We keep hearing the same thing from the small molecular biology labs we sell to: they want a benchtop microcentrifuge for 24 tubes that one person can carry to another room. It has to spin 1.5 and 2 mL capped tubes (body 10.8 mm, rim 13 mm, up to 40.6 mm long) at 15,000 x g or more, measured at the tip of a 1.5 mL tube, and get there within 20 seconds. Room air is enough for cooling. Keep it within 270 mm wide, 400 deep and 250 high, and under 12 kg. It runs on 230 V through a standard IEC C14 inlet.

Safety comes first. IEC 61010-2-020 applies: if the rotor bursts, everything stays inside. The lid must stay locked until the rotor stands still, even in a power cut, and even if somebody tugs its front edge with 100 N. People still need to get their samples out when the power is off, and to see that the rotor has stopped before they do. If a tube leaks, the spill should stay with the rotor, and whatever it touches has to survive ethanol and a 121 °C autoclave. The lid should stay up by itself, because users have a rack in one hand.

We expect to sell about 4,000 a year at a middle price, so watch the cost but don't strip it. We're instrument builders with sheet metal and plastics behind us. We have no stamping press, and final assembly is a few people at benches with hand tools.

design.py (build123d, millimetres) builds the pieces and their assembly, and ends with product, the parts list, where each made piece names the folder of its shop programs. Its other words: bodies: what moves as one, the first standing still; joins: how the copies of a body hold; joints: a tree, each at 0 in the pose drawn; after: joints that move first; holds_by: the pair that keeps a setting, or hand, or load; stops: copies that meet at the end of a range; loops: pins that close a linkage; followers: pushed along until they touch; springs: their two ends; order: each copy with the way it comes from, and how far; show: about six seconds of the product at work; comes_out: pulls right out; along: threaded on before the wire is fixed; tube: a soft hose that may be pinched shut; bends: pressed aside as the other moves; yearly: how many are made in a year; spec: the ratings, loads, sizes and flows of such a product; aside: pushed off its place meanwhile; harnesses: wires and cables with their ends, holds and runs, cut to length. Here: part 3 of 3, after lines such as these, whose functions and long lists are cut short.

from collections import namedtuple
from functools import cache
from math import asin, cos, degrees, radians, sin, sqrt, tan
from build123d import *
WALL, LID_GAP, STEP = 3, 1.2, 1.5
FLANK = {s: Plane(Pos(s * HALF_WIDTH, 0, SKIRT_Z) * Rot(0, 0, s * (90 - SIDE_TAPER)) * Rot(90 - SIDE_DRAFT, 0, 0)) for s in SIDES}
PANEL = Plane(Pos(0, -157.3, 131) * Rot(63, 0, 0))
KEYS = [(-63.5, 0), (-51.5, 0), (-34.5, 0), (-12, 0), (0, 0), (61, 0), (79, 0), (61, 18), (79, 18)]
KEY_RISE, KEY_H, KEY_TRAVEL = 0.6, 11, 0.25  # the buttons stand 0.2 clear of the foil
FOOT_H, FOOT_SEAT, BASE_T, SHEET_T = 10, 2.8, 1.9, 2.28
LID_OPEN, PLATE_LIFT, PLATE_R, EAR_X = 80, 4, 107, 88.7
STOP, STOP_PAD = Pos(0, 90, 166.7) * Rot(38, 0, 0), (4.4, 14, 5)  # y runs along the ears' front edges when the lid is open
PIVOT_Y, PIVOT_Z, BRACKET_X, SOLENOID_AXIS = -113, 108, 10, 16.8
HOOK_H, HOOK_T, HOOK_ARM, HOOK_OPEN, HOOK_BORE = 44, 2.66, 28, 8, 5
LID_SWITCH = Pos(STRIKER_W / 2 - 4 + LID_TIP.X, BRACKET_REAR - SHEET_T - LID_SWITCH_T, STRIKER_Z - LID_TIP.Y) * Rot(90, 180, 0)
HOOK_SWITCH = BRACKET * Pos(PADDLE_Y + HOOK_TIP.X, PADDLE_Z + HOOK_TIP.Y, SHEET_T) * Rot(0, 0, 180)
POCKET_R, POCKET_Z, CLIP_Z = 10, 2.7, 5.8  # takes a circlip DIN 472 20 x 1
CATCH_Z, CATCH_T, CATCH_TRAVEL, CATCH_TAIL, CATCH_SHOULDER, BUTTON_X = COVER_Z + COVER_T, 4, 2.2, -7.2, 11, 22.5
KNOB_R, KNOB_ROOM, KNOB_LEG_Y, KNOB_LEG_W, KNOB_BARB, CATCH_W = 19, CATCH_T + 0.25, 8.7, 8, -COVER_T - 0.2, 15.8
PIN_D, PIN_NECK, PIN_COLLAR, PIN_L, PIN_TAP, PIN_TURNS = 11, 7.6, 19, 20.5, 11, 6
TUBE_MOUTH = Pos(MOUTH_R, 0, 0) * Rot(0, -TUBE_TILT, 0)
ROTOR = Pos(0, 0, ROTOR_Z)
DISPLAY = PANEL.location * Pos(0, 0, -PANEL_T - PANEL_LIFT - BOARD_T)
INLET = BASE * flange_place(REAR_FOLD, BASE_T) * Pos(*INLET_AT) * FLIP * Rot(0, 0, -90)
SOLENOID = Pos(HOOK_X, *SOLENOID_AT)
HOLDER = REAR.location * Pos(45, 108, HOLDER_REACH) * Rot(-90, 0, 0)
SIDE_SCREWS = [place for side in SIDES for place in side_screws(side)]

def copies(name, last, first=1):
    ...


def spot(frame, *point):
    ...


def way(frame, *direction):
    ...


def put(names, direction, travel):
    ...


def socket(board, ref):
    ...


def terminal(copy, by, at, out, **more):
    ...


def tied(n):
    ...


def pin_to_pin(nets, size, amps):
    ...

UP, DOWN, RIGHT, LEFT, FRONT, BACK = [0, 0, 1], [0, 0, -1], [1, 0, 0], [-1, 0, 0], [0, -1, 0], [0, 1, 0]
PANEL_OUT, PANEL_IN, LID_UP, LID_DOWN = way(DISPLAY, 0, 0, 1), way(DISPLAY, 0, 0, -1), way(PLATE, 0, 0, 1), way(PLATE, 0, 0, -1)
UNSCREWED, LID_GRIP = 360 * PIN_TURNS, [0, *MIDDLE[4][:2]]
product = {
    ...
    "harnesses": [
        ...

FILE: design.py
        {"name": "Lid lock", "after": "@latch",
         "ends": {"main": socket("Main", "J3"), "coil": terminal("Solenoid-1", "lead", spot(SOLENOID, -13.8, 0, 18), LEFT),
                  "hook": terminal("Hook switch-1", "solder", spot(HOOK_SWITCH, -3.6, -7.5, 4.8), RIGHT, row=BACK, pitch=8.8),
                  "make": terminal("Lid switch-1", "solder", spot(LID_SWITCH, 19, -1.5, 2.75), FRONT),
                  "common": terminal("Lid switch-1", "solder", spot(LID_SWITCH, -9, -16, 5.15), DOWN)},
         "holds": {"fork": {"at": [-36, -134, 36], "along": [-0.3, 1, -1]}, "front": tied(1), "side": tied(2), "split": {"at": [32, -130, 100], "along": [-0.5, 0, -1]},
                   "tape": {"by": "tape", "on": "Latch bracket-1", "at": [BRACKET_X + SHEET_T + 1.6, -126, 66], "along": DOWN}},
         "runs": [["fork", 44, "front", 97, "side"], {"via": ["side", 126, [-86, 38, 50], "main"], "cover": "sleeve"}, ["coil", 60, "fork"],
                  ["split", 42, "tape", 135, [30, -152, 36], [0, -165, 34], "fork"], ["hook", 50, "split"], ["make", 44, "split"], ["common", 50, "split"]],
         "wires": [["COIL_P", "main.1", "coil.1", "AWG24 red", 1.7], ["COIL_M", "main.2", "coil.2", "AWG24 blue", 1.7], ["+12V", "main.3", "common.1", "AWG24 white", 0.1],
                   ["SHUT", "make.1", "hook.1", "AWG24 yellow", 0.1], ["LOCKED", "main.4", "hook.2", "AWG24 orange", 0.1]]},
        {"name": "Display", "after": "@latch", "ends": {"main": socket("Main", "J4"), "far": socket("Display", "J1")},
         "holds": {"rear": tied(3), "front": tied(4), "wall": {"by": "tape", "on": "Housing-1", "at": spot(FLANK[-1].location, 122, 38, -WALL - 2.4), "along": UP, "after": "@housing"}},
         # Its loop lets it be plugged and taped while the housing is held clear above the burst guard
         "runs": [{"via": ["main", 75, "rear", 82, "front", 210, [-62, -120, 34], [-60, -152, 50], [-88, -150, 66], [-85, -112, 56], [-98, -112, 32], "wall", 125, [-78, -114, 108], "far"], "cover": "grey braid"}],
         "wires": pin_to_pin("+5V GND DIN CLK LOAD ROW1 ROW2 ROW3 COL1 COL2 COL3", "AWG26", 0.2)},
    ],
    "order": [
        {"put": ["Base plate-1"]},
        put("Guard ring-1", UP, 60),
        put(copies("Hinge arm", 2), BACK, 30),
        put(copies("Clinch nut", 4), UP, 10),
        put(copies("Clinch nut", 6, 5), way(SIDE_SCREWS[0], 0, 0, -1), 8),
        put(copies("Clinch nut", 8, 7), way(SIDE_SCREWS[2], 0, 0, -1), 8),
        put([*copies("Board standoff", 4), *copies("Resistor stud", 2), *copies("Earth stud", 3)], DOWN, 20),
        put(copies("Foot", 4), DOWN, 20),
        put(copies("Screw M4", 4), DOWN, 20),
        put(["Mains inlet-1", "Mains rocker-1"], way(INLET, 0, 0, 1), 70),
        {"put": ["Brake resistor-1"], "path": [[0, 0, 35], [90, 0, 0]]},
        put([*copies("Silencer", 2), *copies("Tie mount", 4), *copies("Motor mount", 3)], UP, 25),
        put(copies("Lock washer", 2), UP, 180),
        {"put": ["Lock washer-3"], "path": [[0, 0, 20], [40, 0, 0]]},
        put([*copies("Nut M3", 2), *copies("Earth nut", 3)], UP, 20),
        put(copies("Mount washer", 3), DOWN, 20),
        put(copies("Mount screw", 3), DOWN, 20),
        {"group": "drive", "steps": [{"put": ["Motor-1", "Motor shaft-1"]}, put("Speed board-1", DOWN, 20), put(copies("Screw M3", 2), DOWN, 20)]},
        put("@drive", UP, 150),
        put(copies("Motor washer", 3), UP, 130),
        put(copies("Motor screw", 3), UP, 130),
        {"group": "inverter", "steps": [{"put": ["Main board-1"]}, put("Inverter module-1", UP, 40), put("Heat sink-1", UP, 40), put(copies("Sink screw", 2), DOWN, 20)]},
        {"put": ["@inverter"], "path": [[0, 0, 10], [0, 130, 0]]},
        put(copies("Guard standoff", 4), UP, 20),
        {"group": "latch", "steps": [
            {"put": ["Latch bracket-1"]},
            put(copies("Clinch nut", 10, 9), UP, 10),
            put("Hook post-1", LEFT, 20),
            put("Lock washer-8", RIGHT, 20),
            put("Screw M4-8", RIGHT, 20),
            {"group": "actuator", "steps": [
                {"put": ["Solenoid-1"]}, put("Latch spring-1", UP, 20), put("Solenoid plunger-1", UP, 80), put("Hook-1", UP, 20), put("Link pin-1", LEFT, 20)]},
            put("@actuator", LEFT, 30),
            put(copies("Lock washer", 10, 9), RIGHT, 20),
            put(copies("Solenoid screw", 2), RIGHT, 20),
            put("Latch stay-1", LEFT, 20),
            put("Clinch nut-11", UP, 10),
            put("Hook clip-1", FRONT, 8),
            put(["Hook switch-1", "Hook switch lever-1"], RIGHT, 20),
            put(copies("Hook switch screw", 2), RIGHT, 20),
            put(copies("Nut M2", 2), LEFT, 6),
            put(["Lid switch-1", "Lid switch lever-1"], FRONT, 30),
            put(copies("Lid switch screw", 2), FRONT, 20),
            put(copies("Nut M3", 4, 3), BACK, 10)]},
        put("@latch", UP, 150),
        put(copies("Lock washer", 7, 5), DOWN, 20),
        put(copies("Screw M4", 7, 5), DOWN, 20),
        {"put": ["Splash guard-1"], "path": [[0, 0, 5], [0, 130, 0]]},
        put(copies("Screw M3", 6, 3), UP, 15),
        {"group": "housing", "steps": [
            {"put": ["Housing-1"]},
            put(copies("Stop pad", 2), way(STOP, 0, 0, -1), 25),
            {"group": "display", "steps": [{"put": ["Display board-1"]}, *[put([f"Key switch-{n}", f"Key button-{n}"], PANEL_OUT, 15) for n in range(1, 10)],
                                           put(copies("Panel standoff", 6), PANEL_OUT, 15), put(copies("Display screw", 6), PANEL_IN, 10)]},
            {"put": ["@display"], "path": [way(DISPLAY, 0, 0, -8), [0, 0, -160]]},
            put(copies("Panel screw", 6), PANEL_OUT, 15),
            put("Display filter-1", PANEL_OUT, 10),
            put("Key foil-1", PANEL_OUT, 10)]},
        put("@housing", UP, 190),
        put(copies("Side screw", 2), way(SIDE_SCREWS[0], 0, 0, 1), 15),
        put(copies("Side screw", 4, 3), way(SIDE_SCREWS[2], 0, 0, 1), 15),
        {"group": "rotor", "steps": [{"put": ["Rotor-1"]}, put("Locking pin-1", UP, 20), put("Circlip-1", UP, 25), put(["Inner seal-1", "Outer seal-1"], UP, 25),
                                     put("Tube-1", way(TUBE_MOUTH, 0, 0, 1), 42), put("Tube-2", way(Rot(0, 0, 180) * TUBE_MOUTH, 0, 0, 1), 42)]},
        {"group": "closed rotor", "steps": [
            {"put": ["Knob-1"]},
            put("Catch spring-1", DOWN, 15),
            put("Catch-1", DOWN, 15),  # in the upturned knob, its tail pressing the spring back
            put("Rotor cover-1", DOWN, 20),
            put("@rotor", DOWN, 40) | {"aside": {"Catch-1": [-CATCH_TRAVEL, 0, 0]}}]},
        put("@closed rotor", UP, 100),
        {"group": "spring", "steps": [{"put": ["Spring sleeve-1"]}, put("Lid spring-1", RIGHT, 40)]},
        put("@spring", UP, 40),
        {"group": "lid", "steps": [
            {"put": ["Lid plate-1"]},
            put("Hinge bush-1", RIGHT, 10),
            put("Hinge bush-2", LEFT, 10),
            put("Earth stud-4", LID_UP, 20),
            put("Lock washer-4", LID_DOWN, 15),
            put(["Earth nut-4", "Tie mount-5"], LID_DOWN, 15),
            put("Lid shell-1", LID_UP, 50),
            put(copies("Lid screw", 6), LID_DOWN, 20),
            put("Window-1", LID_UP, 45),
            put("Lid gasket-1", LID_DOWN, 40)]},
        put("@lid", [0, -0.03, 1], 80),
        put("Hinge axle-1", RIGHT, 230),
        put("Hinge nut-1", RIGHT, 30),
        put("Hinge nut-2", LEFT, 30),
        put("Tool holder-1", way(HOLDER, 0, -1, 0), 20),
        put("Hex driver-1", way(HOLDER, 0, -1, 0), 20),
    ],
    "show": [
        {"light": True, "seconds": 0.2},
        {"move": {"open key": KEY_TRAVEL, "latch": HOOK_OPEN}, "seconds": 0.2},
        {"move": {"lid": LID_OPEN, "open key": 0}, "seconds": 1},
        {"move": {"button": CATCH_TRAVEL}, "seconds": 0.2},
        {"move": {"cover": 70}, "seconds": 0.6},
        {"move": {"tube": 40, "balance tube": 40}, "seconds": 0.5},
        {"move": {"tube": 0, "balance tube": 0}, "seconds": 0.5},
        {"move": {"run": 180}, "seconds": 0.6},
        {"move": {"cover": 0}, "seconds": 0.6},
        {"move": {"button": 0}, "seconds": 0.2},
        {"move": {"lid": 0}, "seconds": 0.9},
        {"move": {"latch": 0}, "seconds": 0.2},
        {"move": {"run": 1800}, "seconds": 0.8, "steady": True},
    ],
    "spec": {
        "size": [243, 352, 225], "grams": 10600, "volts": 230, "watts": 250, "rpm": 13300, "rcf": 17000,
        "mates": [["Rotor-1", "tube 1.5 hole"], ["Rotor-1", "tube 2 hole"]],
        "wetted": ["Tube-1", "Rotor-1", "Rotor cover-1", "Inner seal-1", "Outer seal-1"], "meets": ["water", "ethanol", "autoclave"], "range_c": [2, 121],
        "loads": [{"joint": "run", "newton_metres": 0.42}],
        "work": [{"drive": "plunger", "by": "motor", "out": "latch", "travel": HOOK_OPEN, "newtons": 260, "rated": 15}],  # friction of the nose in the striker, and the pull at the start of the stroke
        "acts": [
            {"act": "mains switch on", "joint": "mains switch", "from": 0, "to": 18, "grip": "Mains rocker-1", "at": spot(INLET, 7, 14, 6), "hold": "Housing-1",
             "by": ["bought snap action"], "curve": [[0, 1], [8, 6], [10, -2], [18, 0]], "source": "usual"},
            {"act": "key press", "joint": "open key", "from": 0, "to": KEY_TRAVEL, "grip": "Key button-9", "at": spot(PANEL.location, *KEYS[8], KEY_RISE), "hold": "Housing-1",
             "by": ["bought snap dome"], "curve": [[0, 1], [0.15, 3.6], [0.2, 3], [KEY_TRAVEL, 4.5]], "source": "worked"},
            {"act": "lid rises", "joint": "lid", "from": 0, "to": LID_OPEN, "grip": "Lid shell-1", "at": LID_GRIP, "hold": "Housing-1",
             "by": ["Lid spring-1"], "curve": [[0, -1.7], [20, -0.8], [45, -0.45], [LID_OPEN, -0.8]], "source": "worked"},  # a spring 10% weak still carries the lid
            {"act": "rotor fix", "joint": "rotor lock", "from": UNSCREWED, "to": 0, "grip": "Locking pin-1", "at": spot(ROTOR, 0, 0, POCKET_Z + PIN_L), "hold": "Rotor-1",
             "by": [["Locking pin-1", "Motor shaft-1"], ["Locking pin-1", "Rotor-1"]], "curve": [[UNSCREWED, 20], [40, 30], [0, 3000]], "source": "usual"},
            {"act": "cover button", "joint": "button", "from": 0, "to": CATCH_TRAVEL, "grip": "Catch-1", "at": spot(ROTOR, BUTTON_X, 0, CATCH_Z + CATCH_T / 2), "hold": "Knob-1",
             "by": ["Catch spring-1"], "curve": [[0, 4.6], [CATCH_TRAVEL, 8.6]], "source": "worked"},
            {"act": "cover off", "joint": "cover", "from": 0, "to": 70, "grip": "Knob-1", "at": spot(ROTOR, 0, KNOB_R, CATCH_Z + 3), "hold": "Rotor-1",
             "by": [], "curve": [[0, 0.6], [70, 0.6]], "source": "worked"},
            {"act": "tube from hole", "joint": "tube", "from": 0, "to": 40, "grip": "Tube-1", "at": spot(ROTOR * TUBE_MOUTH, 0, 0, 2), "hold": "Rotor-1",
             "by": [["Tube-1", "Rotor-1"]], "curve": [[0, 0.03], [40, 0.02]], "source": "worked"},
            {"act": "cover on", "joint": "cover", "from": 70, "to": 0, "grip": "Knob-1", "at": spot(ROTOR, 0, 14, CATCH_Z + 6), "hold": "Rotor-1",
             "by": [["Outer seal-1", "Rotor cover-1"], ["Inner seal-1", "Rotor cover-1"]], "curve": [[70, -0.6], [8, -0.6], [3, 7], [0.8, 3], [0, 20]], "source": "worked"},
            {"act": "lid latch", "joint": "lid", "from": LID_OPEN, "to": 0, "grip": "Lid shell-1", "at": LID_GRIP, "hold": "Housing-1",
             "by": ["Lid spring-1", ["Lid gasket-1", "Housing-1"], ["Lid plate-1", "Hook-1"]], "curve": [[LID_OPEN, 1.2], [45, 0.9], [3, 2], [1.2, 4], [0.5, 4], [0, 20]], "source": "worked"},
        ],
    },
}
